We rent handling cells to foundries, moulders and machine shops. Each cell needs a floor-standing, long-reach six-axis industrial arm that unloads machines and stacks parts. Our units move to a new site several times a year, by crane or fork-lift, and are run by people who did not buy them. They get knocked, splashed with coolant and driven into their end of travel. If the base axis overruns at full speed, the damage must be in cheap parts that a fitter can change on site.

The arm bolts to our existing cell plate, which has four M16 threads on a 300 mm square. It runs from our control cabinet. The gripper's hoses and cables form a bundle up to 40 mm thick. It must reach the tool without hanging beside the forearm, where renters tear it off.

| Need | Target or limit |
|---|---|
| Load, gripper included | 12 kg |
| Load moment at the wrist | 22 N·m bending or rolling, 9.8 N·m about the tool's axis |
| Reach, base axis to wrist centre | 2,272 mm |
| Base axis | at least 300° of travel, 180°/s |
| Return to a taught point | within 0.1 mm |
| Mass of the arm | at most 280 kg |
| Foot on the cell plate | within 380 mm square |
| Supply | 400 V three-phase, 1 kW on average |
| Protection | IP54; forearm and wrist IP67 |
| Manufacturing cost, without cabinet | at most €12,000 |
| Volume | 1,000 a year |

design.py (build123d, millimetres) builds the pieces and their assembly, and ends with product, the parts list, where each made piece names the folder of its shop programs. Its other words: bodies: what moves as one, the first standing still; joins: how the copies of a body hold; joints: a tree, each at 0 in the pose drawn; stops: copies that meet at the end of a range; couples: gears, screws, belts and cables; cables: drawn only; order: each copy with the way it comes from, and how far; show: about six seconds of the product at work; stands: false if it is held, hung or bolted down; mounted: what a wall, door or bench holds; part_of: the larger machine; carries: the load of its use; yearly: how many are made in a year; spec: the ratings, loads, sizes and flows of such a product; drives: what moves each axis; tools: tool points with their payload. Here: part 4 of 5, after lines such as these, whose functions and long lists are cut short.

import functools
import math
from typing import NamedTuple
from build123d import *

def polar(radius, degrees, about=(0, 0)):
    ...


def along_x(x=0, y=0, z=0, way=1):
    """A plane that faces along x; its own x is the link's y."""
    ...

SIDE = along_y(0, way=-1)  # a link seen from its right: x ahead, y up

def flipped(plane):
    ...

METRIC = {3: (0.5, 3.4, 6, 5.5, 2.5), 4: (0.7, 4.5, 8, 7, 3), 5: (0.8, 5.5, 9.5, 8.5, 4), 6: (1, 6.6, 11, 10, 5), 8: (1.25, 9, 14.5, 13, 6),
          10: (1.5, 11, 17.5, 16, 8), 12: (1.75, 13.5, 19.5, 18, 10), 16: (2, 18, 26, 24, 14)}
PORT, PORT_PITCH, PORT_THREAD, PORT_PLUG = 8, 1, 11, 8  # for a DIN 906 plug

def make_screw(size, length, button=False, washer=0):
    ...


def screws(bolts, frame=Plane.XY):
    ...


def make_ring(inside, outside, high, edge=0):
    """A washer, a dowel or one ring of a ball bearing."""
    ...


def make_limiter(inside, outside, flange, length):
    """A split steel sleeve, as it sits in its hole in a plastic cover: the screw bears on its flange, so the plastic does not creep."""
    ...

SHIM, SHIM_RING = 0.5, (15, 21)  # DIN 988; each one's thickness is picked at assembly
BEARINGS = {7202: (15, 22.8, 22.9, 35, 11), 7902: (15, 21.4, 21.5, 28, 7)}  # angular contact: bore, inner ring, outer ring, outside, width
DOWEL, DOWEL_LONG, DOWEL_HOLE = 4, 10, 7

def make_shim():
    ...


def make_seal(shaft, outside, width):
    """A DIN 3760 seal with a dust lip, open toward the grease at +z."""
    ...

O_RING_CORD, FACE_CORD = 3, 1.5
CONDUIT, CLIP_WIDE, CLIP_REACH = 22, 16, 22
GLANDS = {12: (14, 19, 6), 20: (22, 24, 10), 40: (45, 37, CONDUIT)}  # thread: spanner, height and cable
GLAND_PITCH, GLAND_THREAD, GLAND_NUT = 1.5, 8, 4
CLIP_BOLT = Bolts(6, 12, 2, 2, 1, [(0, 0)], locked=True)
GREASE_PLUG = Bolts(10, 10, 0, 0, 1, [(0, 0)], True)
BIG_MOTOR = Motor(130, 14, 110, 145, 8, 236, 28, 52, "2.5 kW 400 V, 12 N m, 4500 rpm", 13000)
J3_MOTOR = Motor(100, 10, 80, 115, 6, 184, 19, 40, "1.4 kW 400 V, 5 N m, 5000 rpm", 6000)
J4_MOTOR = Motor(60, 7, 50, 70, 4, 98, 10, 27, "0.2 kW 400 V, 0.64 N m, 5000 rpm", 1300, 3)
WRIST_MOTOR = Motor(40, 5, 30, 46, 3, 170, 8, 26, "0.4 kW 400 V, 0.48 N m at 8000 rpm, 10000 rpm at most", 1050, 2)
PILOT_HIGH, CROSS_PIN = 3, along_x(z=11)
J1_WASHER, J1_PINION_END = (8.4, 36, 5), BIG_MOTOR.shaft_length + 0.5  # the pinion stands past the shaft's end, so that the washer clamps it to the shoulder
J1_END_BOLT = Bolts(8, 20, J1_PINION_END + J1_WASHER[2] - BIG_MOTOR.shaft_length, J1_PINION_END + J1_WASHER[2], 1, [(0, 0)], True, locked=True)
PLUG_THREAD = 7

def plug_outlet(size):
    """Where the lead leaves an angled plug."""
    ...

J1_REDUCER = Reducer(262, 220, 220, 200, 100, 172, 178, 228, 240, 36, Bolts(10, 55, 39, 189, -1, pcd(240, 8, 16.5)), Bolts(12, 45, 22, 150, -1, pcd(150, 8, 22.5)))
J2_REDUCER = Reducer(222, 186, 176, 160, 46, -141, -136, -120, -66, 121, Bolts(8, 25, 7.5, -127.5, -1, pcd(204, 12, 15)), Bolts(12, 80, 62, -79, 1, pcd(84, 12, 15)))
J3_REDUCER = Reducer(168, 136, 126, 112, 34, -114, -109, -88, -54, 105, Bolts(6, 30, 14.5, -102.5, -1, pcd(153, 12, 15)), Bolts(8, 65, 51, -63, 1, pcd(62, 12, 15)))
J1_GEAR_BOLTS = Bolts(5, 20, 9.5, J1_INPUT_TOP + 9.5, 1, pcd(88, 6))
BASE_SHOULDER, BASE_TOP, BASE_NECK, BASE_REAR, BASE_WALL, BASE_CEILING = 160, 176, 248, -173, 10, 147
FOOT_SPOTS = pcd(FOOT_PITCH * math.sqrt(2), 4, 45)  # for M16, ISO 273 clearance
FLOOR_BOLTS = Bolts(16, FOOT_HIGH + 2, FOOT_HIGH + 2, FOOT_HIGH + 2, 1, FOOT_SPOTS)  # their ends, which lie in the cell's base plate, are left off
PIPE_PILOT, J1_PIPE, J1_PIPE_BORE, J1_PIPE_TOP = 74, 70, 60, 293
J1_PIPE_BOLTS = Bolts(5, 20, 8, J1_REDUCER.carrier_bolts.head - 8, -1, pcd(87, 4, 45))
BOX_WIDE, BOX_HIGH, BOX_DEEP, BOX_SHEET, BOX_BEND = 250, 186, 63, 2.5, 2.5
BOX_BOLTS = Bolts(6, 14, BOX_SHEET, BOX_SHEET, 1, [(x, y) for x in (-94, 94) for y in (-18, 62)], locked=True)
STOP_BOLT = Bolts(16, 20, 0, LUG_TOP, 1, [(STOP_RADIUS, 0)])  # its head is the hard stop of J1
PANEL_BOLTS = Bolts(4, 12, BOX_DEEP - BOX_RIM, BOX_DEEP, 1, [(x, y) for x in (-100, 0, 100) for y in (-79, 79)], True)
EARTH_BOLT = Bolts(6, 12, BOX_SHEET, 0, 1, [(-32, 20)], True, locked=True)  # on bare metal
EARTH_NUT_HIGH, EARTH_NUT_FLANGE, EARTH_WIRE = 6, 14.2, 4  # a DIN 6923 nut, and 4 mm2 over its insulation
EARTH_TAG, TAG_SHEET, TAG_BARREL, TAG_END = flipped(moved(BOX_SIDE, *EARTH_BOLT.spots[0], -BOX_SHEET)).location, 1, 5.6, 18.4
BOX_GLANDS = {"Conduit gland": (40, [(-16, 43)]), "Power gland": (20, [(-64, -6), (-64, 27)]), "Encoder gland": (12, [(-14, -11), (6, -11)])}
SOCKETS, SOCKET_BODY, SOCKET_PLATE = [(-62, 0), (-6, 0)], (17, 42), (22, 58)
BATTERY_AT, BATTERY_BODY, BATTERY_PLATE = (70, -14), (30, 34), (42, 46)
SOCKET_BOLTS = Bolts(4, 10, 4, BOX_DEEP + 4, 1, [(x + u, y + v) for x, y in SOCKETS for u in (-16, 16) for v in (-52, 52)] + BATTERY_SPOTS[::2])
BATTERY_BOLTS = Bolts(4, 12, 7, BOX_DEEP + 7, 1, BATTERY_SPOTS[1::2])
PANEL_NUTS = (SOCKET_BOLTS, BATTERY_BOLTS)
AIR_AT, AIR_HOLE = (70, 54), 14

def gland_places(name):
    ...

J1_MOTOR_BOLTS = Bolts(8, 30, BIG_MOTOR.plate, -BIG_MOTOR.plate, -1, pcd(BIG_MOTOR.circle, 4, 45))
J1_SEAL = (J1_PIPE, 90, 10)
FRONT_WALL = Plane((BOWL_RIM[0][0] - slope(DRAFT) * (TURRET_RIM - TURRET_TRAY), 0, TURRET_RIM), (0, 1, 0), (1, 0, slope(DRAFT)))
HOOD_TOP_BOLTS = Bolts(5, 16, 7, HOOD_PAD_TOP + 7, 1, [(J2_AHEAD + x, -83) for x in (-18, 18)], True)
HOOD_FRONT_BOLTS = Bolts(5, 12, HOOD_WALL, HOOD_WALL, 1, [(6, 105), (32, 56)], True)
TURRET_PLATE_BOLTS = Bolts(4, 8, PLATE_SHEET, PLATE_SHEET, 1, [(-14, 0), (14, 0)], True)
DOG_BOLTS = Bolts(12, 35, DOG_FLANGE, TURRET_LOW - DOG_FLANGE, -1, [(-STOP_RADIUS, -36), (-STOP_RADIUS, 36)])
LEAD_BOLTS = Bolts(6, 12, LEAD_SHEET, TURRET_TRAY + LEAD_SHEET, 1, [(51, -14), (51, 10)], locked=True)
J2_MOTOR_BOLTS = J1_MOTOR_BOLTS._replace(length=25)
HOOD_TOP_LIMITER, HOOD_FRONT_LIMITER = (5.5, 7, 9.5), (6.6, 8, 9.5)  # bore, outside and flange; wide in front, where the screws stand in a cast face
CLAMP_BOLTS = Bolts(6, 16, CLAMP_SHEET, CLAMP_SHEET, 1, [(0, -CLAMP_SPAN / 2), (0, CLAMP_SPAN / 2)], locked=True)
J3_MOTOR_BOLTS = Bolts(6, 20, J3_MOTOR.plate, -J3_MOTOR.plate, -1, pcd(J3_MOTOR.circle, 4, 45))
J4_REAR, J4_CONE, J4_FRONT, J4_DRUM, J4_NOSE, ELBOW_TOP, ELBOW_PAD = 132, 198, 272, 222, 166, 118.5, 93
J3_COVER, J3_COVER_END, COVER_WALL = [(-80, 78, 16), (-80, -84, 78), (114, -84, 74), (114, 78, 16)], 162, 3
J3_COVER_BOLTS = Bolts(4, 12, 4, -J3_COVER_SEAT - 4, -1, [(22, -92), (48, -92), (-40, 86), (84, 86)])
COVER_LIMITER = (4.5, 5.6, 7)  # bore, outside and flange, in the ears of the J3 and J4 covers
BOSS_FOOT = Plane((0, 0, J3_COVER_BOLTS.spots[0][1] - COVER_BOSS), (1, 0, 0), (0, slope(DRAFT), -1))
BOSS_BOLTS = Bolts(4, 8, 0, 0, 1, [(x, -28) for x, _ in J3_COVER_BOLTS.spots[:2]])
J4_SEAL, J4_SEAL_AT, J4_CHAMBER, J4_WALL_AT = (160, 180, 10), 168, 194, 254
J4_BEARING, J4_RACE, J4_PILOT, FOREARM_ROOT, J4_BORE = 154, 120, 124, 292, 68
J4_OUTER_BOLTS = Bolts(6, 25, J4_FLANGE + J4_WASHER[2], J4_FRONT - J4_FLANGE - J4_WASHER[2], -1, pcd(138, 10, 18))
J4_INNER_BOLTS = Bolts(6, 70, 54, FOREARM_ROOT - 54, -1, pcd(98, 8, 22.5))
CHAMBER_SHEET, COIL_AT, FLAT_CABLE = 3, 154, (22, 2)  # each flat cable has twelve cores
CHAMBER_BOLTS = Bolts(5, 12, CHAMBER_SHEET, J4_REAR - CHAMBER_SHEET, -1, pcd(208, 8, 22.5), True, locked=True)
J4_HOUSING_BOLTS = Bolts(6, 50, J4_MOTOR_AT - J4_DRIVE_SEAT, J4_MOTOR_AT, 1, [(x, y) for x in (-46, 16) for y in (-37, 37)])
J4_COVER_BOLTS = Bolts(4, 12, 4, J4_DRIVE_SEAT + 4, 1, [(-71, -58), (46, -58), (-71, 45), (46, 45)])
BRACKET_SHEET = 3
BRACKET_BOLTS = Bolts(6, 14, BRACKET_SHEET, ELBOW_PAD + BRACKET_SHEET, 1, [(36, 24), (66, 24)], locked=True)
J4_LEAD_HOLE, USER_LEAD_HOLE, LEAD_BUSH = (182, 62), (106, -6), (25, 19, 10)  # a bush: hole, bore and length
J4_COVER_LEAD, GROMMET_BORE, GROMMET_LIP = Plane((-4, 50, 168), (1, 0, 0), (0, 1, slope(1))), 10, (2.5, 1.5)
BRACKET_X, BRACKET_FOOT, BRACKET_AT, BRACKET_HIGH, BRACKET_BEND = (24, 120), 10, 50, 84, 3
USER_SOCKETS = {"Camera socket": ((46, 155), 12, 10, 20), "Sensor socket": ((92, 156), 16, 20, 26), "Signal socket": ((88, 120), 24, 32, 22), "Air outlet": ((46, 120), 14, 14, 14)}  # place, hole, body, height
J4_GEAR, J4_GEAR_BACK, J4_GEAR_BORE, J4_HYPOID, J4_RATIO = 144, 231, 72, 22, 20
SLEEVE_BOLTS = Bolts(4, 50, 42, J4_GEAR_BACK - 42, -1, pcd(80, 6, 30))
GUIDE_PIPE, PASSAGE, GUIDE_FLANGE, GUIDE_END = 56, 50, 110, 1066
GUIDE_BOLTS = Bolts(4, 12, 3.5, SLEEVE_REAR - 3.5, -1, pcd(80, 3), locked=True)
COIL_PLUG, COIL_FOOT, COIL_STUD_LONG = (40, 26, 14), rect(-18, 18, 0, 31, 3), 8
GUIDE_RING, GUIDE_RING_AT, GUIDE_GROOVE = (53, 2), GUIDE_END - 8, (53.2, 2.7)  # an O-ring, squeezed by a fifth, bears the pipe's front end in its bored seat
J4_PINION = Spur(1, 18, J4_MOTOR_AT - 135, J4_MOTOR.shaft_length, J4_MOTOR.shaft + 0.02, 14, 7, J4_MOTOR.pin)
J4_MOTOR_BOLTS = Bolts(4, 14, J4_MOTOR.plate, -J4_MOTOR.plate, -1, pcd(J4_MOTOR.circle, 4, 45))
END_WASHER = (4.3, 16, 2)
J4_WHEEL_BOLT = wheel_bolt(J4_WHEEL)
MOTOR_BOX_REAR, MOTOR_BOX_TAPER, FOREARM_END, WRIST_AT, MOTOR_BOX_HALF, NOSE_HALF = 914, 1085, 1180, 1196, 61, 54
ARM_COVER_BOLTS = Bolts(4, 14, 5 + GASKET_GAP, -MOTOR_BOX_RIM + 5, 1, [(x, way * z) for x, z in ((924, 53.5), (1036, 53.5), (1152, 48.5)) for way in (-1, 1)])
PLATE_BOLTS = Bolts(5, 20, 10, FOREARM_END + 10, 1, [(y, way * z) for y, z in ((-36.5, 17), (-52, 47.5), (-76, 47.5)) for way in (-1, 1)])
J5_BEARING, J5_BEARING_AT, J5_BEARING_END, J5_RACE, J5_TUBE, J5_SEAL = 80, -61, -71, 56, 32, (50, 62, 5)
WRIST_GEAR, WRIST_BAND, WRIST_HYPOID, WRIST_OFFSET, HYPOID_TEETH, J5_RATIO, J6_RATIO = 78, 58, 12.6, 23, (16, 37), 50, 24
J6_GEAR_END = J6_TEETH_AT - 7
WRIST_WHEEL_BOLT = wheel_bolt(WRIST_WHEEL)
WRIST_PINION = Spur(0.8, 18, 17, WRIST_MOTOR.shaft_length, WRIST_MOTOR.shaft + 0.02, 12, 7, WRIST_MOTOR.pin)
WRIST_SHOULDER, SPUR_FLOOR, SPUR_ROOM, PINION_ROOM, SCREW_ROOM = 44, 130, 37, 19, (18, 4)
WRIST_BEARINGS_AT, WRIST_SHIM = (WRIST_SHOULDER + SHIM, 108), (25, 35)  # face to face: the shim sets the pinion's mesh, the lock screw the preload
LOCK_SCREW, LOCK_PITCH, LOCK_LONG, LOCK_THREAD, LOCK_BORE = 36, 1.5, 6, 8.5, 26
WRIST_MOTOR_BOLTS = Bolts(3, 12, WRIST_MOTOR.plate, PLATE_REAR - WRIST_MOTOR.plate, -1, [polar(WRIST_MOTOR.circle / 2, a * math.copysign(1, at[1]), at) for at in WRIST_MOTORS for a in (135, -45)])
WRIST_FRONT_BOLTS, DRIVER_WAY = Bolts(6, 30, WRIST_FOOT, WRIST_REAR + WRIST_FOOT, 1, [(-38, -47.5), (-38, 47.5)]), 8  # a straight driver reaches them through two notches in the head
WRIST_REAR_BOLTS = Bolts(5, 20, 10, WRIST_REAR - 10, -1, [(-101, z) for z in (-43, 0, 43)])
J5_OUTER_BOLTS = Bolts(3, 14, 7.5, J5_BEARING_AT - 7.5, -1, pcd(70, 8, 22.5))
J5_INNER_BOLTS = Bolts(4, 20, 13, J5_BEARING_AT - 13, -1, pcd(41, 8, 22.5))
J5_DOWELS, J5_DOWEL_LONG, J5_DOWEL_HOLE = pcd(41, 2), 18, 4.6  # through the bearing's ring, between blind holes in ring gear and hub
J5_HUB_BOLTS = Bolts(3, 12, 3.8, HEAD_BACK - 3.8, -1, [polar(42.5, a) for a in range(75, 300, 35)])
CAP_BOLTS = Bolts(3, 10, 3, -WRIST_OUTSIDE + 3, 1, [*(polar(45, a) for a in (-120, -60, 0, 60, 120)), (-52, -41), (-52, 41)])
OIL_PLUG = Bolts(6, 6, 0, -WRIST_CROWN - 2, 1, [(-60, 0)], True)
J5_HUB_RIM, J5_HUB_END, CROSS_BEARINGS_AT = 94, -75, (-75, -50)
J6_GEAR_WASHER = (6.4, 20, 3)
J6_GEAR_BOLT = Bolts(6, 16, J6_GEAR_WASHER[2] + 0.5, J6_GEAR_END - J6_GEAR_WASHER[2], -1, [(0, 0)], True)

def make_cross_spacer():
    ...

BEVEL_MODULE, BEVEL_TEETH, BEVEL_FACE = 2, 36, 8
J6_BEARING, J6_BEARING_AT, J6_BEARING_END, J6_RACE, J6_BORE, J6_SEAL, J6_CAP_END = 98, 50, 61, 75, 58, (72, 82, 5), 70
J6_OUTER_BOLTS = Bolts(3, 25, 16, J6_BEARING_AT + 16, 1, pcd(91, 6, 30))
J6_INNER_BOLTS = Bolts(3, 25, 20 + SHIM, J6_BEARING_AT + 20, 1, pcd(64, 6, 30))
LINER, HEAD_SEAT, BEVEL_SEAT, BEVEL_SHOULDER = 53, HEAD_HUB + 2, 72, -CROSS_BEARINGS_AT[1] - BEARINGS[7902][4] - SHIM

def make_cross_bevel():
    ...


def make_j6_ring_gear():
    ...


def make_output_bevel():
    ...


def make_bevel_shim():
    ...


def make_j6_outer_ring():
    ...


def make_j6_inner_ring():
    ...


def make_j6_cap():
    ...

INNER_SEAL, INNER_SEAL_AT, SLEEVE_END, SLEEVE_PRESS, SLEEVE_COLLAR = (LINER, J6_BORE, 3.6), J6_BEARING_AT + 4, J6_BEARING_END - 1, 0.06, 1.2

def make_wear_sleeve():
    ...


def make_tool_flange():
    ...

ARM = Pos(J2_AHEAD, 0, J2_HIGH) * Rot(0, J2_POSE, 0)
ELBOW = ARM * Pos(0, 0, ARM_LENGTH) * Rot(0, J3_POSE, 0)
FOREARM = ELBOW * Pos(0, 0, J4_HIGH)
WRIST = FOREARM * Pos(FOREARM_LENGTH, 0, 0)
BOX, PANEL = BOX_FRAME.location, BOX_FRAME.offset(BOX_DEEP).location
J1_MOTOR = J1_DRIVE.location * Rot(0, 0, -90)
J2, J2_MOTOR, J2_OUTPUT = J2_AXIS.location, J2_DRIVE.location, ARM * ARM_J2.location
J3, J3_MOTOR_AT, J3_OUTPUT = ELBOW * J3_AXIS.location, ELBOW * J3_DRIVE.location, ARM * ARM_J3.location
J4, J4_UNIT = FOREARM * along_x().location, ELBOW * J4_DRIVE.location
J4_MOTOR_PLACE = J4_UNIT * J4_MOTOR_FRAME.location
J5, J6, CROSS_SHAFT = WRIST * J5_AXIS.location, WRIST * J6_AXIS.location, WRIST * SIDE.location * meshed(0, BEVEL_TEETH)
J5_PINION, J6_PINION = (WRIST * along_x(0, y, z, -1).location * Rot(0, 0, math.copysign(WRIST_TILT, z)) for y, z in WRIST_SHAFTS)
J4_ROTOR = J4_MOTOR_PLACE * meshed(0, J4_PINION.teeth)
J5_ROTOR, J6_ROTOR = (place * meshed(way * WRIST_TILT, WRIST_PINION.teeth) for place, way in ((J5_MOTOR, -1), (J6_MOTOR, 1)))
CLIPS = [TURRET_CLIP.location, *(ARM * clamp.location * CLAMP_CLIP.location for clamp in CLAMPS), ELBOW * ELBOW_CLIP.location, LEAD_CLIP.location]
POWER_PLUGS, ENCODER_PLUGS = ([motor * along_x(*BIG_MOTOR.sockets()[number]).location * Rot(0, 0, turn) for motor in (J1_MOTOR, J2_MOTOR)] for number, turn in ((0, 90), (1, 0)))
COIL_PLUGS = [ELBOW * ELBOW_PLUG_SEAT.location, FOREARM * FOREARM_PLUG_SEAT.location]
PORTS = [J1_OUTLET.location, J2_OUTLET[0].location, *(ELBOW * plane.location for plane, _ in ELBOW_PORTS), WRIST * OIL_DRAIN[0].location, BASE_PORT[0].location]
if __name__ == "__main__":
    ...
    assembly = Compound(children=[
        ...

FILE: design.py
        J5 * Pos(0, 0, CROSS_BEARINGS_AT[0] + BEARINGS[7902][4]) * make_cross_spacer(),  # Cross spacer-1
        *[J5 * Pos(0, 0, z - SHIM) * make_shim() for z in (-BEVEL_SHOULDER, CROSS_BEARINGS_AT[1])],  # Cross shim
        CROSS_SHAFT * make_cross_bevel(),  # Cross bevel-1
        CROSS_SHAFT * make_j6_ring_gear(),  # J6 ring gear-1
        CROSS_SHAFT * Pos(0, 0, -J6_GEAR_END) * make_ring(*J6_GEAR_WASHER),  # J6 gear washer-1
        *[J5 * screw for screw in screws(J6_GEAR_BOLT)],  # J6 gear screw
        J6 * make_j6_outer_ring(),  # J6 bearing outer ring-1
        J6 * make_j6_cap(),  # J6 cap-1
        *[J6 * screw for screw in screws(J6_OUTER_BOLTS)],  # J6 cap screw
        WRIST * along_x(J6_CAP_END - 1, way=-1).location * make_seal(*J6_SEAL),  # J6 seal-1
        J6 * make_wear_sleeve(),  # Wear sleeve-1
        J6 * make_j6_inner_ring(),  # J6 bearing inner ring-1
        J6 * make_output_bevel(),  # Output bevel-1
        J6 * Pos(0, 0, J6_BEARING_AT - SHIM) * make_bevel_shim(),  # Bevel shim-1

        WRIST * along_x(INNER_SEAL_AT + INNER_SEAL[2] + 0.1, way=-1).location * make_seal(*INNER_SEAL),  # J6 inner seal-1
        J6 * make_tool_flange(),  # Tool flange-1
        *[J6 * screw for screw in screws(J6_INNER_BOLTS)],  # Flange screw
    ])


# ---------------------------------------------------------------- the parts list
YELLOW, BLACK, RED = "#ffe000 paint", "#1b1b1e paint", "#c0202a plastic"
IRON, CAST_ALLOY, ALLOY, GEAR_STEEL, SHEET_STEEL, PLATE_STEEL = "ductile iron", "aluminium A356", "aluminium 6061-T6", "case-hardening steel 16MnCr5", "steel DC01", "structural steel S355"
RING_STEEL, STEEL_GRAMS = "bearing steel 100Cr6", 0.00785
MADE = {
    "Base": (IRON, BLACK), "Connector box": (SHEET_STEEL, BLACK), "Connector panel": (SHEET_STEEL, BLACK), "J1 pipe": ("steel C45", "steel"),
    "Turret": (IRON, YELLOW), "J1 gear": (GEAR_STEEL, "steel"), "J1 pinion": (GEAR_STEEL, "steel"), "Hood": ("ABS", "#ffe000 plastic"),
    "Lower arm": (IRON, YELLOW), "Clamp plate": (SHEET_STEEL, BLACK),
    "Elbow housing": (CAST_ALLOY, YELLOW), "J3 cover": ("ABS", "#ffe000 plastic"), "J4 cover": ("ABS", "#1b1b1e plastic"), "User bracket": (PLATE_STEEL, BLACK), "Chamber cover": (SHEET_STEEL, BLACK),
    "J4 pinion housing": (ALLOY, "aluminium"), "J4 motor plate": (ALLOY, "aluminium"), "J4 seal ring": (RING_STEEL, "steel"), "J4 spacer": ("free-cutting steel 11SMnPb30", "steel"),
    "J4 wheel": (GEAR_STEEL, "steel"), "J4 pinion": (GEAR_STEEL, "steel"), "J4 sleeve": (ALLOY, "aluminium"), "Guide pipe": ("aluminium 6063-T6", "aluminium"), "Guide flange": (ALLOY, "aluminium"),
    "Forearm": (CAST_ALLOY, YELLOW), "Forearm cover": (CAST_ALLOY, YELLOW), "Wrist motor plate": (ALLOY, YELLOW), "Wrist body": (CAST_ALLOY, BLACK), "Wrist cap": (CAST_ALLOY, BLACK),
    "Wrist pinion": (GEAR_STEEL, "steel"), "Wrist wheel": (GEAR_STEEL, "steel"), "Cross spacer": ("free-cutting steel 11SMnPb30", "steel"), "Cover gasket": ("rubber NBR", "black rubber"),
    "Wrist head": (CAST_ALLOY, BLACK), "J5 hub": ("alloy steel 42CrMo4", "blackened steel"), "J6 cap": (ALLOY, BLACK), "Tool flange": ("alloy steel 42CrMo4", "blackened steel"),
    "Wear sleeve": (RING_STEEL, "steel"), "Bevel shim": ("spring steel", "steel"),
    "Box frame": (SHEET_STEEL, BLACK), "Box gasket": ("foam", "black rubber"), "Stop dog": (PLATE_STEEL, BLACK), "Lead bracket": (SHEET_STEEL, BLACK), "Turret plate": (SHEET_STEEL, BLACK)}
# Screws are class 12.9 (button heads 10.9), and all but those of covers go in with thread locker; those that end in a grease or oil room, with thread sealant.
# Machined joints round grease, oil or the forearm's inside that have no O-ring or gasket are closed with anaerobic flange sealant. Neither is drawn
SCREWS = {
    "Floor bolt": FLOOR_BOLTS, "Box screw": BOX_BOLTS, "Panel screw": PANEL_BOLTS, "Earth screw": EARTH_BOLT, "Connector screw": SOCKET_BOLTS, "Battery screw": BATTERY_BOLTS, "J1 pipe screw": J1_PIPE_BOLTS,
    "J1 carrier screw": J1_REDUCER.carrier_bolts, "J1 case screw": J1_REDUCER.case_bolts, "J1 gear screw": J1_GEAR_BOLTS, "J1 pinion screw": J1_END_BOLT, "J1 motor screw": J1_MOTOR_BOLTS,
    "J2 case screw": J2_REDUCER.case_bolts, "J2 carrier screw": J2_REDUCER.carrier_bolts, "J2 motor screw": J2_MOTOR_BOLTS, "Hood top screw": HOOD_TOP_BOLTS, "Hood front screw": HOOD_FRONT_BOLTS,
    "Clip screw": CLIP_BOLT, "Grease plug": GREASE_PLUG, "Blanking screw": GREASE_PLUG, "Clamp screw": CLAMP_BOLTS, "J3 carrier screw": J3_REDUCER.carrier_bolts, "J3 case screw": J3_REDUCER.case_bolts, "J3 motor screw": J3_MOTOR_BOLTS,
    "J3 cover screw": J3_COVER_BOLTS, "Bracket screw": BRACKET_BOLTS, "J4 bearing screw": J4_OUTER_BOLTS, "Chamber screw": CHAMBER_BOLTS, "J4 wheel screw": J4_WHEEL_BOLT,
    "J4 housing screw": J4_HOUSING_BOLTS, "J4 motor screw": J4_MOTOR_BOLTS, "J4 cover screw": J4_COVER_BOLTS, "J4 gear screw": J4_INNER_BOLTS, "Sleeve screw": SLEEVE_BOLTS, "Guide screw": GUIDE_BOLTS,
    "Forearm cover screw": ARM_COVER_BOLTS, "Motor plate screw": PLATE_BOLTS, "Wrist motor screw": WRIST_MOTOR_BOLTS, "Wrist front screw": WRIST_FRONT_BOLTS, "Wrist rear screw": WRIST_REAR_BOLTS,
    "J5 bearing screw": J5_OUTER_BOLTS, "Wrist cap screw": CAP_BOLTS, "Oil plug": OIL_PLUG, "J5 hub screw": J5_HUB_BOLTS, "J5 gear screw": J5_INNER_BOLTS,
    "J6 gear screw": J6_GEAR_BOLT, "J6 cap screw": J6_OUTER_BOLTS, "Flange screw": J6_INNER_BOLTS,
    "Wrist wheel screw": WRIST_WHEEL_BOLT, "Stop bolt": STOP_BOLT, "Dog screw": DOG_BOLTS, "Lead bracket screw": LEAD_BOLTS, "Turret plate screw": TURRET_PLATE_BOLTS, "Boss screw": BOSS_BOLTS}
LIMITERS = {"Hood top sleeve": ("Hood", HOOD_TOP_BOLTS, HOOD_TOP_LIMITER), "Hood front sleeve": ("Hood", HOOD_FRONT_BOLTS, HOOD_FRONT_LIMITER),
            "J3 cover sleeve": ("J3 cover", J3_COVER_BOLTS, COVER_LIMITER), "J4 cover sleeve": ("J4 cover", J4_COVER_BOLTS, COVER_LIMITER)}
COUNTS = {name: len(bolts.spots) for name, bolts in SCREWS.items()} | {name: len(bolts.spots) for name, (_, bolts, _) in LIMITERS.items()}
COUNTS |= {name + nut: len(spots) for name, (_, spots) in BOX_GLANDS.items() for nut in ("", " nut")}
COUNTS |= dict.fromkeys(("Clamp plate", "Clamp nut", "J5 dowel", "J4 pinion bearing outer", "J4 pinion bearing inner", "Cross bearing outer", "Cross bearing inner",
                         "J4 shim", "Cross shim", "Wrist shim", "Lock screw", "Lead bush", "Power plug", "Encoder plug"), 2)
COUNTS |= {"Clamp screw": 4, "Floor washer": 4, "Cell": 4, "Wrist bearing outer": 4, "J4 bearing washer": len(J4_OUTER_BOLTS.spots), "Frame nut": len(PANEL_BOLTS.spots), "Panel nut": sum(len(bolts.spots) for bolts in PANEL_NUTS)}
MOTORS = {"J1": BIG_MOTOR, "J2": BIG_MOTOR, "J3": J3_MOTOR, "J4": J4_MOTOR, "J5": WRIST_MOTOR, "J6": WRIST_MOTOR}
MOTOR_PARTS = {"stator": (0.55, "#1b1b1e paint"), "rotor": (0.25, "steel"), "brake": (0.16, "#26262a paint"), "encoder": (0.04, RED)}
REDUCERS = {"J1": (J1_REDUCER, "hollow cycloidal reducer 36:1, 1000 N m", 18000), "J2": (J2_REDUCER, "cycloidal reducer 121:1, 1250 N m", 13000), "J3": (J3_REDUCER, "cycloidal reducer 105:1, 450 N m", 6000)}


def copies(*names):
    """All copies of the named pieces; a name with its number stands for itself."""
    return [copy for name in names for copy in ([name] if name.rsplit("-")[-1].isdigit() else [f"{name}-{k + 1}" for k in range(COUNTS.get(name, 1))])]


def bought(name, finish="steel", grams=None, tapped=None, frame=Plane.XY, **more):
    entry = {"bought": name, "finish": finish, **more} | ({"grams": grams} if grams else {})
    if tapped:
        ends = zip(tapped.places(frame, tapped.grip), tapped.places(frame, tapped.grip + tapped.thread))
        entry["threads"] = [{"male": False, "d": tapped.size, "pitch": METRIC[tapped.size][0], "from": list(a.position), "to": list(b.position)} for a, b in ends]
    return entry


def male(diameter, pitch, z0, z1):
    return [{"male": True, "d": diameter, "pitch": pitch, "from": [0, 0, z0], "to": [0, 0, z1]}]


def rubber(name, grams):
    return bought(name, "black rubber", grams, material="rubber")


def seal(size, grams, finish="black rubber"):
    return bought("rotary shaft seal {} x {} x {}, type AS, nbr".format(*size), finish, grams, material="rubber")


# The hypoid sets and the mitre gears are a gear maker's, cut to these sizes and lapped in pairs to 0.02 of backlash; the hypoid teeth are drawn as their working faces
J4_SET, J5_SET, J6_SET = (f"hypoid reducer gear set {ratio}:1, ring {ring_size}" for ratio, ring_size in ((J4_RATIO, J4_GEAR), (J5_RATIO, WRIST_GEAR), (J6_RATIO, WRIST_GEAR)))
J4_RINGS, J5_RINGS, J6_RINGS = (f"bolted crossed roller bearing {size}" for size in ("68 x 154 x 20, sealed", "32 x 80 x 10", "58 x 98 x 11"))
PIECES = {name: {"folder": name.lower().replace(" ", "_"), "material": material, "finish": finish} for name, (material, finish) in MADE.items()}
PIECES |= {name: {"bought": f"{'ISO7380' if bolts.button else 'ISO4762'} M{bolts.size}x{bolts.length}", "finish": "blackened steel"} for name, bolts in SCREWS.items()}
PIECES |= {name: bought(f"{'button head screw ISO 7380' if bolts.button else 'cap screw ISO 4762'} M{bolts.size}x{bolts.length}, class {10.9 if bolts.button else 12.9}, with captive ribbed lock washer", "blackened steel",
                        round(make_screw(bolts.size, bolts.length, bolts.button, bolts.washer).volume * STEEL_GRAMS, 1), material="alloy steel 42CrMo4", threads=male(bolts.size, METRIC[bolts.size][0], 0, bolts.washer - bolts.length))
           for name, bolts in SCREWS.items() if bolts.locked}
PIECES |= {f"{axis} motor {part}": bought(f"{axis} AC servo motor {motor.rating}, with 90 V spring brake and absolute encoder", finish, round(share * motor.grams),
                                          J1_END_BOLT if (motor, part) == (BIG_MOTOR, "rotor") else None)
           for axis, motor in MOTORS.items() for part, (share, finish) in MOTOR_PARTS.items()}
for axis, (unit, name, grams) in REDUCERS.items():
    PIECES |= {f"{axis} reducer case": bought(name, "#141416 paint", round(0.36 * grams)),
               f"{axis} reducer carrier": bought(name, "steel", round(0.56 * grams), unit.carrier_bolts if axis == "J1" else None),
               f"{axis} reducer input": bought(name, "steel", round(0.08 * grams), J1_GEAR_BOLTS if axis == "J1" else None),
               f"{axis} O-ring": {"bought": f"ORING {unit.spigot - 5}x{O_RING_CORD}"}}
PIECES |= {f"{axis} motor O-ring": {"bought": f"ORING {motor.pilot}x{FACE_CORD}"} for axis, motor in MOTORS.items()}
for name, number, grams in (("Wrist bearing", 7202, 45), ("J4 pinion bearing", 7202, 45), ("Cross bearing", 7902, 15)):
    title = f"angular contact ball bearing {number} B, {BEARINGS[number][0]} x {BEARINGS[number][3]} x {BEARINGS[number][4]}"
    PIECES |= {f"{name} {half}": bought(title, grams=round(share * grams)) for half, share in (("outer", 0.67), ("inner", 0.33))}
for name, part, size, (x, y, z) in zip(("Power plug", "Encoder plug"), ("brake", "encoder"), BIG_MOTOR.socket_sizes, BIG_MOTOR.sockets()):
    PIECES[name] = bought(f"keyed angled {name.lower()} M{size} x 1", "nickel", 6 * size, threads=[{"male": False, "d": size, "pitch": 1, "from": [0, 0, -PLUG_THREAD], "to": [0, 0, 0]}])
    for axis in ("J1", "J2"):
        PIECES[f"{axis} motor {part}"]["threads"] = [{"male": True, "d": size, "pitch": 1, "from": [x - PLUG_THREAD - 2, y, z], "to": [x, y, z]}]
for name, (size, _) in BOX_GLANDS.items():
    PIECES[name] = bought(f"brass cable gland M{size} x {GLAND_PITCH}, with sealing ring, IP68", "nickel", round(size ** 2 / 9), material="brass", threads=male(size, GLAND_PITCH, 0, -GLAND_THREAD))
    PIECES[f"{name} nut"] = bought(f"gland locknut M{size} x {GLAND_PITCH}", "nickel", material="brass", threads=[male(size, GLAND_PITCH, -BOX_SHEET, -BOX_SHEET - GLAND_NUT)[0] | {"male": False}])
PIECES |= {
    "Floor bolt": bought("cap screw M16 for the base plate, drawn down to the floor", "blackened steel", 110, hosted=True, threads=male(16, METRIC[16][0], 0, -FLOOR_BOLTS.length)),
    **{name: bought(f"sealing screw ISO 7380 M{bolts.size}x{bolts.length}, with an O-ring under its head", "blackened steel", grams, threads=male(bolts.size, METRIC[bolts.size][0], 0, -bolts.length))
       for name, bolts, grams in (("Grease plug", GREASE_PLUG, 11), ("Oil plug", OIL_PLUG, 2.5))},
    "Port plug": bought(f"taper screw plug DIN906 M{PORT}x{PORT_PITCH}, steel, hexagon socket 4", "blackened steel", 2.5, threads=male(PORT, PORT_PITCH, 0, -PORT_PLUG)),
    "Lock screw": bought(f"bearing lock screw M{LOCK_SCREW} x {LOCK_PITCH}, with locking patch", "blackened steel", 36, threads=male(LOCK_SCREW, LOCK_PITCH, SPUR_FLOOR, SPUR_FLOOR - LOCK_LONG)),
    **{name: bought("shim ring {} x {} x {}, steel, DIN 988".format(*size, SHIM), grams=grams) for name, size, grams in (("J4 shim", SHIM_RING, 0.65), ("Cross shim", SHIM_RING, 0.65), ("Wrist shim", WRIST_SHIM, 1.8))},
    "J1 pipe O-ring": {"bought": f"ORING {PIPE_PILOT}x{FACE_CORD}"}, "Guide O-ring": {"bought": "ORING {}x{}".format(*GUIDE_RING)},
    "J6 inner seal": bought("spring-energised PTFE rotary lip seal {} x {} x {}".format(*INNER_SEAL), "black plastic", 3, material="PTFE"), "V-ring": rubber(f"V-ring seal, slim, for a {GUIDE_FLANGE} shaft, nbr", 20),
    "Coil plug": bought("keyed in-line plug and socket with push-in foot, 24 poles, 500 V 7 A", "black plastic", 30, material="PA6"),
    "Lead bush": rubber("push-in rubber cable bush {} x {} x {}".format(*LEAD_BUSH), 4), "Sleeve bush": rubber("slit rubber clamp for two flat cables {} x {}".format(*FLAT_CABLE), 5),
    "Grommet": rubber(f"slide-in rubber grommet, bore {GROMMET_BORE}, for a notch in a {COVER_WALL} mm wall", 10), "Foam strip": bought("self-adhesive EPDM foam sealing strip, 3 thick", "black rubber", 1, material="foam"),
    "Panel nut": {"bought": "CLINCH M4"}, "Frame nut": {"bought": "CLINCH M4"}, "Clamp nut": {"bought": "CLINCH M6"}, "Lead bracket nut": {"bought": "CLINCH M6"},
    "J4 bearing washer": {"bought": "ISO7089 M6"}, "Earth tag": bought("bare crimp ring terminal M6, 4-6 mm2", "tin", 2, material="copper"),
    "Earth nut": bought("serrated flange lock nut DIN 6923 M6", grams=3.4, threads=[male(EARTH_BOLT.size, METRIC[EARTH_BOLT.size][0], 0, EARTH_NUT_HIGH)[0] | {"male": False}]),
    "Floor washer": {"bought": "ISO7089 M16", "finish": "blackened steel"},
    **{name: bought("hardened shaft end washer {} x {} x {}".format(*size), grams=grams)
       for name, size, grams in (("J1 pinion washer", J1_WASHER, 38), ("J4 wheel washer", END_WASHER, 3), ("Wrist wheel washer", END_WASHER, 3), ("J6 gear washer", J6_GEAR_WASHER, 7))},
    **{name: bought(f"slotted spring pin ISO 8752 {gear.pin} x {gear.hub}, heavy duty", "blackened steel", material="spring steel") for name, gear in (("J4 pinion pin", J4_PINION), ("Wrist pinion pin", WRIST_PINION))},
    **{name: {"bought": f"ISO2338 {DOWEL}x{DOWEL_LONG}"} for name in ("J4 dowel", "Wrist dowel", "Plate dowel", "Head dowel")},
    **{name: bought(f"hardened and ground diamond dowel pin {DOWEL} p6 x {DOWEL_LONG}, steel, relieved head g6", grams=0.9) for name in ("J4 diamond pin", "Wrist diamond pin", "Plate diamond pin")},
    **{name: bought("flanged split compression limiter sleeve {} x {} x {}, {} long".format(*size, bolts.grip), "blackened steel", round(make_limiter(*size, bolts.grip).volume * STEEL_GRAMS, 1), material="spring steel")
       for name, (_, bolts, size) in LIMITERS.items()},
    "J5 dowel": bought(f"hardened dowel pin {DOWEL} m6 x {J5_DOWEL_LONG}, steel, ISO 8734", grams=2),
    "Power connector": bought("keyed heavy-duty panel socket with gasket, 36 poles, 500 V 40 A", "dark grey paint", 320), "Signal connector": bought("keyed heavy-duty panel socket with gasket, 72 poles, 50 V 5 A", "dark grey paint", 280),
    "Battery case": bought("sealed panel battery case for four C cells, 6 V, with 0.5 A resettable fuse", "black plastic", 70, material="ABS"), "Battery lid": bought("battery lid with contact bridges", "black plastic", 25, material="ABS"),
    "Cell": bought("alkaline cell C, 1.5 V", "steel", 67),
    "Air inlet": bought("bulkhead push-in union M14 x 1 for 6 mm air tube, with sealing ring", "nickel", 25), "Air outlet": bought("bulkhead push-in union M14 x 1 for 6 mm air tube, short", "nickel", 25),
    "Camera socket": bought("BNC bulkhead socket", "nickel", 15), "Sensor socket": bought("keyed M16 bulkhead socket with cap", "#c9b98a plastic", 25),
    "Signal socket": bought("keyed round socket, 24 poles, with cap", RED, 60), "Conduit clip": bought("rubber-lined P-clip 22", "black rubber", 22, material="steel DC01"),
    "J1 seal": seal(J1_SEAL, 55), "J4 seal": seal(J4_SEAL, 120), "J5 seal": seal(J5_SEAL, 12), "J6 seal": seal(J6_SEAL, 14, "#7a2f22 rubber"),
    "J4 bearing outer ring": bought(J4_RINGS, "blackened steel", 1000, J4_OUTER_BOLTS), "J4 bearing inner ring": bought(J4_RINGS, "blackened steel", 1200),
    "J5 bearing outer ring": bought(J5_RINGS, grams=170), "J5 bearing inner ring": bought(J5_RINGS, grams=130), "J6 bearing outer ring": bought(J6_RINGS, grams=220), "J6 bearing inner ring": bought(J6_RINGS, grams=180),
    "J4 ring gear": bought(J4_SET, grams=2700, tapped=SLEEVE_BOLTS), "J4 hypoid pinion": bought(J4_SET, grams=170, tapped=J4_WHEEL_BOLT),
    "J5 ring gear": bought(J5_SET, grams=175), "J5 hypoid pinion": bought(J5_SET, grams=210, tapped=WRIST_WHEEL_BOLT),
    "J6 ring gear": bought(J6_SET, grams=270), "J6 hypoid pinion": bought(J6_SET, grams=210, tapped=WRIST_WHEEL_BOLT),
    "Cross bevel": bought(f"lapped mitre gear on serrated shaft, module {BEVEL_MODULE}, {BEVEL_TEETH} teeth", grams=280, tapped=J6_GEAR_BOLT, frame=flipped(Plane.XY)),
    "Output bevel": bought(f"lapped mitre ring gear, module {BEVEL_MODULE}, {BEVEL_TEETH} teeth", grams=230, tapped=J6_INNER_BOLTS)}
for name, hole, sheet in [("Air inlet", AIR_HOLE, BOX_SHEET), *((name, row[1], BRACKET_SHEET) for name, row in USER_SOCKETS.items())]:
    thread = {"d": hole, "pitch": 1, "from": [0, 0, -sheet]}
    PIECES[name]["threads"] = [{"male": True, **thread, "to": [0, 0, -sheet - 12]}]
    PIECES[f"{name} nut"] = bought(f"panel nut M{hole} x 1", "nickel", threads=[{"male": False, **thread, "to": [0, 0, -sheet - 3]}])


def motor_case(axis):
    return [f"{axis} motor {part}" for part in ("stator", "brake", "encoder")]


def motor_unit(axis):
    return [*motor_case(axis), f"{axis} motor rotor"]


def reducer_unit(axis):
    return [f"{axis} reducer {part}" for part in ("case", "carrier", "input")]


def wrist_wheel(k):
    return [f"Wrist wheel{part}-{k}" for part in ("", " washer", " screw")]


USER_NUTS = [f"{name} nut" for name in USER_SOCKETS]
BODIES = {
    "base": ["Base"],
    "turret": ["Turret", "J1 reducer case", "J1 O-ring", "J1 case screw", "J1 seal", *motor_case("J1"), "J1 motor screw", "J2 reducer case", "J2 O-ring", "J2 case screw", *motor_case("J2"), "J2 motor screw",
               "J1 motor O-ring", "J2 motor O-ring", "Port plug-2", "Hood", "Hood top screw", "Hood front screw", "Conduit clip-1", "Clip screw-1", "Grease plug-1", "Power plug", "Encoder plug",
               "Stop dog", "Dog screw", "Turret plate", "Turret plate screw", "Lead bracket", "Lead bracket nut", "Lead bracket screw", "Conduit clip-5", "Clip screw-5", "Hood top sleeve", "Hood front sleeve"],
    "J1 input": ["J1 reducer input", "J1 gear", "J1 gear screw"], "J1 rotor": ["J1 motor rotor", "J1 pinion", "J1 pinion washer", "J1 pinion screw"], "J2 rotor": ["J2 motor rotor", "J2 reducer input"],
    "lower arm": ["Lower arm", "J2 reducer carrier", "J2 carrier screw", "J3 reducer carrier", "J3 carrier screw", "Clamp plate", "Clamp nut", "Clamp screw", "Conduit clip-2", "Conduit clip-3", "Clip screw-2", "Clip screw-3",
                  "Grease plug-2", "Grease plug-3"],
    "elbow": ["Elbow housing", "J3 reducer case", "J3 O-ring", "J3 case screw", *motor_case("J3"), "J3 motor screw", "J3 cover", "J3 cover screw", "User bracket", "Bracket screw", *USER_SOCKETS, *USER_NUTS,
              "J4 bearing outer ring", "J4 bearing screw", "J4 seal", "Chamber cover", "Chamber screw", "J4 pinion housing", "J4 pinion bearing outer", "J4 bearing washer", "J4 motor plate",
              "Blanking screw", "Boss screw", "J4 dowel", "J4 diamond pin", "J4 housing screw", *motor_case("J4"), "J4 motor screw", "J4 cover", "J4 cover screw", "J3 motor O-ring", "J4 motor O-ring",
              "Port plug-3", "Port plug-4", "Port plug-5", "Lead bush", "Grommet", "Conduit clip-4", "Clip screw-4", "Coil plug-1", "J3 cover sleeve", "J4 cover sleeve"],
    "J3 rotor": ["J3 motor rotor", "J3 reducer input"], "J4 rotor": ["J4 motor rotor", "J4 pinion", "J4 pinion pin"],
    "J4 shaft": ["J4 hypoid pinion", "J4 pinion bearing inner", "J4 spacer", "J4 shim", "J4 wheel", "J4 wheel washer", "J4 wheel screw"],
    "forearm": ["Forearm", "J4 bearing inner ring", "J4 ring gear", "J4 gear screw", "J4 sleeve", "Sleeve screw", "Guide pipe", "Guide flange", "Guide screw", "Forearm cover", "Forearm cover screw", "Wrist motor plate",
                "Motor plate screw", *motor_case("J5"), *motor_case("J6"), "Wrist motor screw", "Wrist body", "Wrist dowel", "Wrist front screw", "Wrist rear screw", "Wrist bearing outer", "Wrist shim", "Lock screw",
                "J5 bearing outer ring", "J5 bearing screw", "J5 seal", "Wrist cap", "Wrist cap screw", "Oil plug", "Port plug-6", "J5 motor O-ring", "J6 motor O-ring", "Sleeve bush", "Guide O-ring",
                "Cover gasket", "Foam strip", "J4 seal ring", "V-ring", "Plate dowel", "Plate diamond pin", "Wrist diamond pin", "Coil plug-2"],
    "J5 rotor": ["J5 motor rotor", "Wrist pinion-1", "Wrist pinion pin-1"], "J5 shaft": ["J5 hypoid pinion", "Wrist bearing inner-1", "Wrist bearing inner-2", *wrist_wheel(1)],
    "J6 rotor": ["J6 motor rotor", "Wrist pinion-2", "Wrist pinion pin-2"], "J6 shaft": ["J6 hypoid pinion", "Wrist bearing inner-3", "Wrist bearing inner-4", *wrist_wheel(2)],
    "head": ["Wrist head", "J5 hub", "J5 hub screw", "J5 bearing inner ring", "J5 ring gear", "J5 gear screw", "Cross bearing outer", "J6 bearing outer ring", "J6 cap", "J6 cap screw", "J6 seal", "Wear sleeve",
             "J5 dowel", "Head dowel"],
    "cross shaft": ["Cross bevel", "Cross bearing inner", "Cross spacer", "Cross shim", "J6 ring gear", "J6 gear washer", "J6 gear screw"],
    "flange": ["Tool flange", "J6 bearing inner ring", "Output bevel", "Bevel shim", "J6 inner seal", "Flange screw"]}


def point(place, at=(0, 0, 0)):
    return [round(v, 4) for v in (place * Pos(*at)).position]


def heading(place, way=1):
    return [round(way * v, 7) for v in Plane(place).z_dir]


def hinge(name, on, moves, place, travel=None, drawn=0):
    return {"name": name, "type": "hinge", "on": on, "moves": moves, "at": point(place), "axis": heading(place)} | ({"range": [end - drawn for end in travel]} if travel else {})


def couple(follows, drive, ratio, follower, driver, **more):
    return {"follows": follows, "drive": drive, "ratio": ratio, "between": copies(follower, driver), **more}


def drive(axis, rated, peak, speed, **more):
    return {"joint": axis, "by": copies(f"{axis} motor stator", f"{axis} motor rotor"), "rated": rated, "peak": peak, "speed": speed, "brake": True, **more}


def put(place, way, travel, *names):
    """One step of the assembly: the pieces come in along the place's z."""
    return {"put": [copy for name in names for copy in ([name] if name[0] == "@" else copies(name))], "from": heading(place, way), "travel": travel}


def group(name, first, *steps):
    return {"group": name, "steps": [{"put": copies(*first)}, *steps]}


def fasten(place, *names):
    sets = [SCREWS[name.split("-")[0]] for name in names]
    return [put(place, bolts.way, bolts.length + 25, name) for name, bolts in zip(names, sets)]


def wrist_shaft(axis, k, place):
    rings = lambda n: (f"Wrist bearing outer-{n}", f"Wrist bearing inner-{n}")
    return group(f"{axis} shaft", [f"{axis} hypoid pinion"], put(place, -1, 50, *rings(2 * k - 1)), put(place, 1, 35, *rings(2 * k)))


def sealed_motor(axis, place, *steps):
    return group(f"{axis} motor", motor_unit(axis), put(place, 1, MOTORS[axis].shaft_length + 5, f"{axis} motor O-ring"), *steps)


def plugs(*numbers):
    return [put(PORTS[k - 1], 1, 15, f"Port plug-{k}") for k in numbers]


def clip(k):
    return put(CLIPS[k - 1], 1, 15, f"Conduit clip-{k}"), *fasten(CLIPS[k - 1], f"Clip screw-{k}")


UP, RIGHT = Location(), SIDE.location
ORDER = [
    group("frame", ["Box frame"], put(BOX, -1, 10, "Frame nut")),
    group("box", ["Connector box"], put(BOX, 1, 70, "@frame"), put(BOX, -1, 15, *BOX_GLANDS), put(BOX, 1, 15, *(f"{name} nut" for name in BOX_GLANDS)),
          put(BOX * EARTH_TAG, -1, 20, "Earth screw"), put(BOX * EARTH_TAG, 1, 15, "Earth tag"), put(BOX * EARTH_TAG, 1, 15, "Earth nut")),
    {"put": ["Base-1"]}, *plugs(1, 7), *fasten(UP, "Stop bolt"),
    group("J1 gearing", reducer_unit("J1"), put(UP, 1, 30, "J1 O-ring"), put(UP, 1, 30, "J1 gear"), *fasten(UP, "J1 gear screw")),
    group("shoulder", ["Turret"], put(UP, -1, 70, "J1 seal"), put(UP, -1, 70, "@J1 gearing"), *fasten(UP, "J1 case screw"), put(UP, -1, 20, "Stop dog"), *fasten(UP, "Dog screw"),
          put(RIGHT, 1, 10, "Turret plate"), *fasten(RIGHT, "Turret plate screw")),
    put(UP, 1, 40, "@shoulder"), *fasten(UP, "J1 carrier screw"), put(UP, -1, 160, "J1 pipe O-ring"), put(UP, -1, 300, "J1 pipe"), *fasten(UP, "J1 pipe screw"),
    group("lead bracket", ["Lead bracket"], put(CLIPS[4], -1, 10, "Lead bracket nut"), *clip(5)), put(UP, 1, 20, "@lead bracket"), *fasten(UP, "Lead bracket screw"),
    sealed_motor("J1", J1_MOTOR, put(J1_MOTOR, 1, 60, "J1 pinion"), put(J1_MOTOR, 1, 10, "J1 pinion washer"), *fasten(J1_MOTOR, "J1 pinion screw")),
    put(UP, 1, 90, "@J1 motor"), *fasten(J1_MOTOR, "J1 motor screw"), *fasten(UP, "Grease plug-1"),
    group("J2 gearing", reducer_unit("J2"), put(J2, 1, 70, "J2 O-ring")), put(J2, -1, 110, "@J2 gearing"), *fasten(J2, "J2 case screw"),
    put(J2, -1, 40, "Lower arm"), *fasten(J2, "J2 carrier screw"), sealed_motor("J2", J2_MOTOR), put(J2, 1, 70, "@J2 motor"), *fasten(J2_MOTOR, "J2 motor screw"),
    *fasten(RIGHT, "Grease plug-2", "Grease plug-3"), *plugs(2),
    *(put(place, 1, PLUG_THREAD + 3, f"{name}-{k + 1}") for name, places in (("Power plug", POWER_PLUGS), ("Encoder plug", ENCODER_PLUGS)) for k, place in enumerate(places)),
    group("J3 gearing", reducer_unit("J3"), put(J3, 1, 60, "J3 O-ring")),

    group("J4 shaft", ["J4 hypoid pinion"], put(J4_UNIT, 1, 60, "J4 shim-1"), put(J4_UNIT, 1, 60, "J4 pinion bearing outer-1", "J4 pinion bearing inner-1"), put(J4_UNIT, 1, 50, "J4 spacer"), put(J4_UNIT, 1, 35, "J4 shim-2")),
    sealed_motor("J4", J4_MOTOR_PLACE, put(J4_MOTOR_PLACE, 1, 25, "J4 pinion"), put(J4_ROTOR * CROSS_PIN.location, 1, 55, "J4 pinion pin"),
          put(J4_MOTOR_PLACE, 1, 35, "J4 motor plate"), *fasten(J4_MOTOR_PLACE, "J4 motor screw")),
    group("J4 drive", ["J4 pinion housing"], put(J4_UNIT, -1, 65, "@J4 shaft"), put(J4_UNIT, 1, 40, "J4 pinion bearing outer-2", "J4 pinion bearing inner-2"), put(J4_UNIT, 1, 30, "J4 wheel"),
          put(J4_UNIT, 1, 15, "J4 wheel washer"), *fasten(J4_UNIT, "J4 wheel screw"), put(J4_UNIT, 1, 15, "J4 dowel", "J4 diamond pin"), put(J4_UNIT, 1, 30, "@J4 motor")),
    group("elbow", ["Elbow housing"], put(J3, -1, 60, "@J3 gearing"), *fasten(J3, "J3 case screw"), put(J4, 1, 20, "J4 bearing outer ring", "J4 bearing inner ring"),
          put(J4, -1, 130, "J4 bearing washer"), *fasten(J4, "J4 bearing screw"), put(J4, -1, 160, "J4 ring gear"), *fasten(RIGHT, "Blanking screw"), *fasten(ELBOW * BOSS_FOOT.location, "Boss screw"),
          *plugs(3, 4, 5), put(J3, 1, 15, "Lead bush-1"), put(ELBOW, 1, 15, "Lead bush-2")),
    put(J3, 1, 30, "@elbow"), *fasten(J3, "J3 carrier screw"), sealed_motor("J3", J3_MOTOR_AT), put(J3, 1, 130, "@J3 motor"), *fasten(J3_MOTOR_AT, "J3 motor screw"),
    group("forearm", ["Forearm"], put(J6, 1, 15, "Plate dowel", "Plate diamond pin")),
    put(J4, 1, 30, "@forearm"), *fasten(J4, "J4 gear screw"), group("sleeve", ["J4 sleeve"], put(J4, -1, 50, "J4 seal ring"), put(J4, -1, 35, "Sleeve bush")),
    put(J4, -1, 115, "@sleeve"), *fasten(J4, "Sleeve screw"), put(J4, -1, 60, "J4 seal"), put(RIGHT, 1, 60, "Coil plug-2"),
    {"put": ["Coil plug-1"], "path": [point(Rotation(ELBOW.orientation), move) for move in ((0, -36, 0), (150, 0, 0))]},
    put(J4_UNIT, 1, 80, "@J4 drive"), *fasten(J4_UNIT, "J4 housing screw"),
    group("guide", ["Guide pipe"], put(J4, 1, 15, "Guide O-ring"), put(J4, -1, 20, "Guide flange"), put(J4, -1, 15, "V-ring")),
    put(J4, -1, 950, "@guide"), *fasten(J4, "Guide screw"), put(J4, -1, 15, "Chamber cover"), *fasten(J4, "Chamber screw"),
    *(sealed_motor(axis, J6, put(J6, 1, 25, f"Wrist pinion-{k}"), put(rotor * CROSS_PIN.location, 1, 40, f"Wrist pinion pin-{k}")) for axis, k, rotor in (("J5", 1, J5_ROTOR), ("J6", 2, J6_ROTOR))),
    group("wrist motors", ["Wrist motor plate"], put(J6, 1, 15, "Wrist dowel", "Wrist diamond pin"), put(J6, -1, 35, "@J5 motor"), put(J6, -1, 35, "@J6 motor"), *fasten(J6, "Wrist motor screw")),
    put(J6, 1, 180, "@wrist motors"), *fasten(J6, "Motor plate screw"),
    group("output", ["Output bevel"], put(J6, 1, 15, "Bevel shim"), put(J6, 1, 20, "J6 bearing outer ring", "J6 bearing inner ring"), put(J6, 1, 15, "J6 inner seal"), put(J6, 1, 20, "Tool flange"), *fasten(J6, "Flange screw")),
    group("J6 cap", ["J6 cap"], put(J6, 1, 15, "J6 seal")),
    group("bevel", ["Cross bevel"], put(J5, -1, 65, "Cross shim-1"), put(J5, -1, 65, "Cross bearing outer-2", "Cross bearing inner-2"), put(J5, -1, 55, "Cross shim-2"), put(J5, -1, 55, "Cross spacer")),
    group("cross shaft", ["J5 hub"], put(J5, 1, 15, "Head dowel"), put(J5, -1, 25, "J5 dowel"), put(J5, 1, 65, "@bevel"), put(J5, -1, 35, "Cross bearing outer-1", "Cross bearing inner-1")),
    group("head", ["Wrist head"], put(J6, 1, 45, "Wear sleeve"), put(J5, -1, 30, "@cross shaft"), *fasten(J5, "J5 hub screw"), put(J6, 1, 40, "@output"), put(J6, 1, 30, "@J6 cap"), *fasten(J6, "J6 cap screw")),
    wrist_shaft("J5", 1, J5_PINION), wrist_shaft("J6", 2, J6_PINION),
    group("wrist", ["Wrist body"], put(J5, 1, 15, "J5 seal"), put(J5, -1, 50, "J5 bearing outer ring", "J5 bearing inner ring"), *fasten(J5, "J5 bearing screw"), put(J5, 1, 55, "@head"),
          put(J5, -1, 40, "J5 ring gear"), *fasten(J5, "J5 gear screw"), put(J6, -1, 100, "Wrist shim"), put(J6, -1, 140, "@J5 shaft"), put(J6, -1, 140, "@J6 shaft"), put(J6, -1, 30, "Lock screw"),
          put(J5, -1, 40, "J6 ring gear"), put(J5, -1, 15, "J6 gear washer"), *fasten(J5, "J6 gear screw"),
          put(J6, -1, 20, "Wrist wheel-1", "Wrist wheel-2"), put(J6, -1, 15, "Wrist wheel washer-1", "Wrist wheel washer-2"), *fasten(J5_PINION, "Wrist wheel screw-1", "Wrist wheel screw-2"),
          put(J5, -1, 15, "Wrist cap"), *fasten(RIGHT, "Wrist cap screw", "Oil plug"), *plugs(6)),
    put(J6, 1, 25, "@wrist"), *fasten(J6, "Wrist front screw", "Wrist rear screw"), put(RIGHT, 1, 30, "Cover gasket"),
    group("cover", ["Forearm cover"], put(J6, 1, 10, "Foam strip")), put(RIGHT, 1, 30, "@cover"), *fasten(RIGHT, "Forearm cover screw"),
    *(step for k in (1, 2) for step in (group(f"clamp {k}", [f"Clamp plate-{k}"], put(RIGHT, -1, 10, f"Clamp nut-{k}")), put(RIGHT, 1, 15, f"@clamp {k}"))), *fasten(RIGHT, "Clamp screw"), *clip(1), *clip(2), *clip(3), *clip(4),
    group("J4 cover", ["J4 cover"], put(J4_UNIT, 1, 10, "J4 cover sleeve"), put(J4_UNIT, -1, 75, "Grommet")), put(J4_UNIT, 1, 160, "@J4 cover"), *fasten(J4_UNIT, "J4 cover screw"),
    group("J3 cover", ["J3 cover"], put(J3, 1, 10, "J3 cover sleeve")), put(J3, 1, 120, "@J3 cover"), *fasten(RIGHT, "J3 cover screw"),
    group("user bracket", ["User bracket"], put(J3, 1, 20, *USER_SOCKETS), put(J3, -1, 20, *USER_NUTS)), put(ELBOW, 1, 20, "@user bracket"), *fasten(ELBOW, "Bracket screw"),
    put(BOX, 1, 50, "@box"), *fasten(BOX, "Box screw"), put(BOX, 1, 15, "Box gasket"),
    group("panel", ["Connector panel"], put(BOX, -1, 10, "Panel nut"),
          put(BOX, 1, 30, "Power connector", "Signal connector"), put(BOX, 1, 55, "Battery case"), *fasten(BOX, "Connector screw"), put(BOX, 1, 55, "Cell"),
          put(BOX, 1, 15, "Battery lid"), *fasten(BOX, "Battery screw"), put(BOX, 1, 20, "Air inlet"), put(BOX, -1, 20, "Air inlet nut")),
    put(BOX, 1, 60, "@panel"), *fasten(BOX, "Panel screw"),
    group("hood", ["Hood"], put(UP, 1, 15, "Hood top sleeve"), put(FRONT_WALL.location, 1, 10, "Hood front sleeve")),
    put(UP, 1, 280, "@hood"), *fasten(UP, "Hood top screw"), *fasten(FRONT_WALL.location, "Hood front screw"),
    *({"put": [f"{name}-{k + 1}"], "path": [[0, 0, 35], [0, y, 0]]} for name in ("Floor washer", "Floor bolt") for k, (_, y) in enumerate(FOOT_SPOTS))]

# ---------------------------------------------------------------- cables
# Supply, all from the controller's cabinet through the two sockets of the base:
#   power socket: six inverter outputs of the servo amplifier, 400 V three-phase (J1 and J2 25 A peak on 2.5 mm2, J3 14 A on 1.5 mm2, J4 to J6 5 A on 0.5 mm2),
#                 six brake outputs, 90 V DC 0.4 A, and protective earth, which goes on to the box's earth screw on 4 mm2, and to each motor
#   signal socket: 5 V 2 A and a serial line for each encoder; 24 V 1 A, eight inputs and eight outputs for the tool; camera and sensor lines
#   battery case: 6 V from four cells, to the signal socket's battery poles, and from there with each encoder lead
# J1 and J2: a power and brake lead and an encoder lead each, from their glands in the box through the J1 pipe to the clip on the turret. J3 to J6, tool lines and air: in the conduit,
# from its gland through the J1 pipe and up the lower arm to the clip on the elbow, where it branches. J5 and J6: on through two flat cables, for power and for signals,
# that are wound one on the other round the J4 sleeve, between two in-line plugs.
# The conduit has a bore of 20. Its leads are laced bundles of thin-wall ETFE cores without a sheath, in the sizes of LEADS, and fill 53 % of it.
# It is drawn as one jacket, and the leads in it from where they branch; it twists over some 650 mm at J1
# The cabinet holds the mains breaker, the amplifier's current limits and the fuses of the 90, 24 and 5 V rails.
# The two-channel stop circuit in the cabinet opens the amplifier's contactors and the brake outputs: the springs then close all six brakes.
def on(body, place, *points):
    """Points of a cable on one body, (x, y, z) or (x, y, z, direction), in the given place's frame."""
    return [(body, (place * Pos(*p[:3])).position, (place * Pos(*p[3])).position - place.position if p[3:] else None) for p in points]


def cable(d, *runs, finish="#1b1b1e rubber"):
    points, through = [p for run in runs for p in run], []
    for k, (body, at, way) in enumerate(points):
        steps = [(b[1] - a[1]).normalized() for a, b in zip(points[max(k - 1, 0):k + 1], points[max(k, 1):k + 2])]
        through.append([body, [round(v, 1) for v in at], [round(v, 3) for v in (way or sum(steps, Vector())).normalized()]])
    return {"d": d, "finish": finish, "through": through}


X, Y, Z, BACK, LEFT, DOWN = (1, 0, 0), (0, 1, 0), (0, 0, 1), (-1, 0, 0), (0, -1, 0), (0, 0, -1)
LEADS = {"J3 power": 6, "J4 to J6 power": 4, "encoder": 3.5, "tool": 5, "sensor": 3, "camera": 3, "air": 6}
BLUE, POWER_Y, SIGNAL_Y, ELBOW_BREAKOUT = "#2050c0 plastic", SOCKETS[0][0], SOCKETS[1][0], (186, -8, 6)
CONDUIT_END = gland_places("Conduit gland")[0]


def from_gland(name, k):
    """From the back of a socket straight out through a gland."""
    return on("base", gland_places(name)[k], (0, 0, 20 - BOX_DEEP, Z), (0, 0, GLANDS[BOX_GLANDS[name][0]][1], Z))


def up_the_pipe(x, y):
    return on("base", UP, (x, y, BASE_CEILING, Z)) + on("turret", UP, (x, y, J1_PIPE_TOP, Z))


def motor_lead(d, gland, x, y, below, above, angled):
    """A lead of J1 or J2, at its place (x, y) in the bundle that the clip over the pipe holds."""
    (clip_x, clip_y, high), size = point(CLIPS[4], (CLIP_REACH, 0, CONDUIT / 2 + 3)), BIG_MOTOR.socket_sizes[d < 10]
    x, y = clip_x + x, clip_y + y
    return cable(d, gland, on("base", UP, *below), up_the_pipe(x, y), on("turret", UP, (x, y, high + CLIP_WIDE / 2, Z), *above), on("turret", angled, (*plug_outlet(size), BACK)))


def plug(body, place, motor, number, side=0):
    """A lead's end on its plug: straight, or angled to one side."""
    x, y, z = motor.sockets()[number]
    return on(body, place, (x - motor.plug / 4, side * motor.plug * (0.35 if number else 0.52), z, (0, -side, 0)) if side else (x, y, z, BACK))


def in_clip(body, number, way):
    return on(body, CLIPS[number], (CLIP_REACH, 0, CONDUIT / 2 + 3, way))


def in_elbow(*points):
    return on("elbow", ELBOW, *points)


def branch(*points):
    return in_elbow((*ELBOW_BREAKOUT, (-1, 0, -0.1)), *points)


def user_lead(d, name, x, y, *points, **finish):
    (at, high), x, y = USER_SOCKETS[name][0], x + USER_LEAD_HOLE[0], y + USER_LEAD_HOLE[1]
    return cable(d, branch((x + 36, y, 8), (x, y, 50, Z), (x, y, ELBOW_PAD + 3, Z), *points, (at, BRACKET_AT - BRACKET_SHEET - 12, high, Y)), **finish)


def at_coil_plug(k, end, across=0, shift=0):
    return on(("elbow", "forearm")[k], COIL_PLUGS[k], (end * COIL_PLUG[0] / 2, across, COIL_PLUG[2] / 2 + shift, X))


def flat_cable(layer):
    """Three and a half slack turns in the chamber, its width along J4; then through the sleeve's clamp, folded, and along the guide pipe."""
    x, shift = COIL_AT - 0.5, layer * FLAT_CABLE[1] / 2
    coil = [(*polar(91 - 2.2 * k + 1.2 * shift, -90 + 90 * k), x, (*polar(1, 90 * k), 0)) for k in range(1, 15)]
    beside_pipe = -(GUIDE_PIPE + J4_BORE) / 4 + shift
    return cable(FLAT_CABLE[1], at_coil_plug(0, 1, 0, -shift), in_elbow((x, 6 + shift, 108, Z), (x, 26 + shift, 128 - shift)), on("elbow", J4, *coil[:-1]), on("forearm", J4, coil[-1]),
                 on("forearm", FOREARM, (x, -62 - shift, 12, DOWN), (x, -50, -shift, Y), (x, -41, -shift, Y), (x + 12, beside_pipe, 0, X), (FOREARM_ROOT + 30, beside_pipe, 0, X), (MOTOR_BOX_REAR - 30, beside_pipe - 6, 10, X)),
                 at_coil_plug(1, -1, 0, -shift), finish="#c08020 plastic")


CABLES = [
    motor_lead(10, from_gland("Power gland", 0), 0, 6, [(-56, -55, 77), (-3, -12, 86)], [], POWER_PLUGS[0]),
    motor_lead(6, from_gland("Encoder gland", 1), -8, 0, [(-88, 12, 106), (-25, 12, 102)], [(-11, -13, 398), (-58, -41, 465)], ENCODER_PLUGS[0]),
    motor_lead(10, from_gland("Power gland", 1), 0, -6, [(-49, -35, 53), (-13, -4, 98)], [(0, -18, 420, Z), (12, -18, 512), (59, 22, 538)], POWER_PLUGS[1]),
    motor_lead(6, from_gland("Encoder gland", 0), 8, 0, [(-80, -26, 120), (-6, -20, 107)], [(4, -32, 413), (-4, -28, 492), (6, 30, 520), (14, 140, 516, Y)], ENCODER_PLUGS[1]),
    *(cable(d, on("base", PANEL, (x, 34, -20)), on("base", CONDUIT_END, (dx, 0, -GLAND_THREAD))) for d, x, dx in ((10, POWER_Y + 10, -4), (9, SIGNAL_Y, 5))),
    cable(LEADS["air"], on("base", PANEL, (*AIR_AT, -BOX_SHEET - 12, DOWN)), on("base", BOX, (50, 54, 25, BACK), (6, 50, 29, BACK)), on("base", CONDUIT_END, (0, -7, -GLAND_THREAD, Z)), finish=BLUE),
    cable(EARTH_WIRE, on("base", BOX * EARTH_TAG, (TAG_END, 0, TAG_BARREL / 2, X), (TAG_END + 14, 0, TAG_BARREL / 2, X)), on("base", BOX, (-96, -26, 20)), on("base", PANEL, (POWER_Y - 10, -34, -20, Z)), finish="#60a030 plastic"),
    *(cable(2, on("base", PANEL, (BATTERY_AT[0] - BATTERY_BODY[0], z, -40, BACK)), on("base", PANEL, (SOCKETS[1][0] + 8, z, -20, Z)), finish=finish) for z, finish in ((-30, RED), (-24, "black plastic"))),
    cable(CONDUIT, on("base", CONDUIT_END, (0, 0, -GLAND_THREAD, Z), (0, 0, GLANDS[40][1], Z)), on("base", UP, (-86, -11, 66), (-35, -6, 95)), up_the_pipe(-15, -4),
          on("turret", UP, (-32, -16, 369), (-88, -56, 404), (-143, -98, 371)), in_clip("turret", 0, Y), on("turret", UP, (-152, -123, 249), (-126, -152, 224), (-55, -226, 231), (88, -241, 240)),
          on("lower arm", ARM, (15, -262, -140), (12, -284, -75), (-93, -282, 11)), in_clip("lower arm", 1, LEFT), on("lower arm", ARM, (-147, -270, 190), (-153, -272, 354), (-142, -272, 543)),
          in_clip("lower arm", 2, LEFT), on("lower arm", ARM, (-43, -267, 835), (78, -260, 870)),
          in_elbow((280, -207, 49), (334, -136, 74), (317, -55, 95), (285, -13, 81)), in_clip("elbow", 3, Y), in_elbow((228, -2, 17), (*ELBOW_BREAKOUT, (-1, 0, -0.1)))),
    cable(LEADS["J3 power"], branch((122, 0, -6), (92, 44, -6, Y), (96, 78, 0, Y)), plug("elbow", J3_MOTOR_AT, J3_MOTOR, 0)),
    cable(LEADS["encoder"], branch((122, 4, 6), (98, 44, 16, Y), (94, 108, 20, Y)), plug("elbow", J3_MOTOR_AT, J3_MOTOR, 1)),
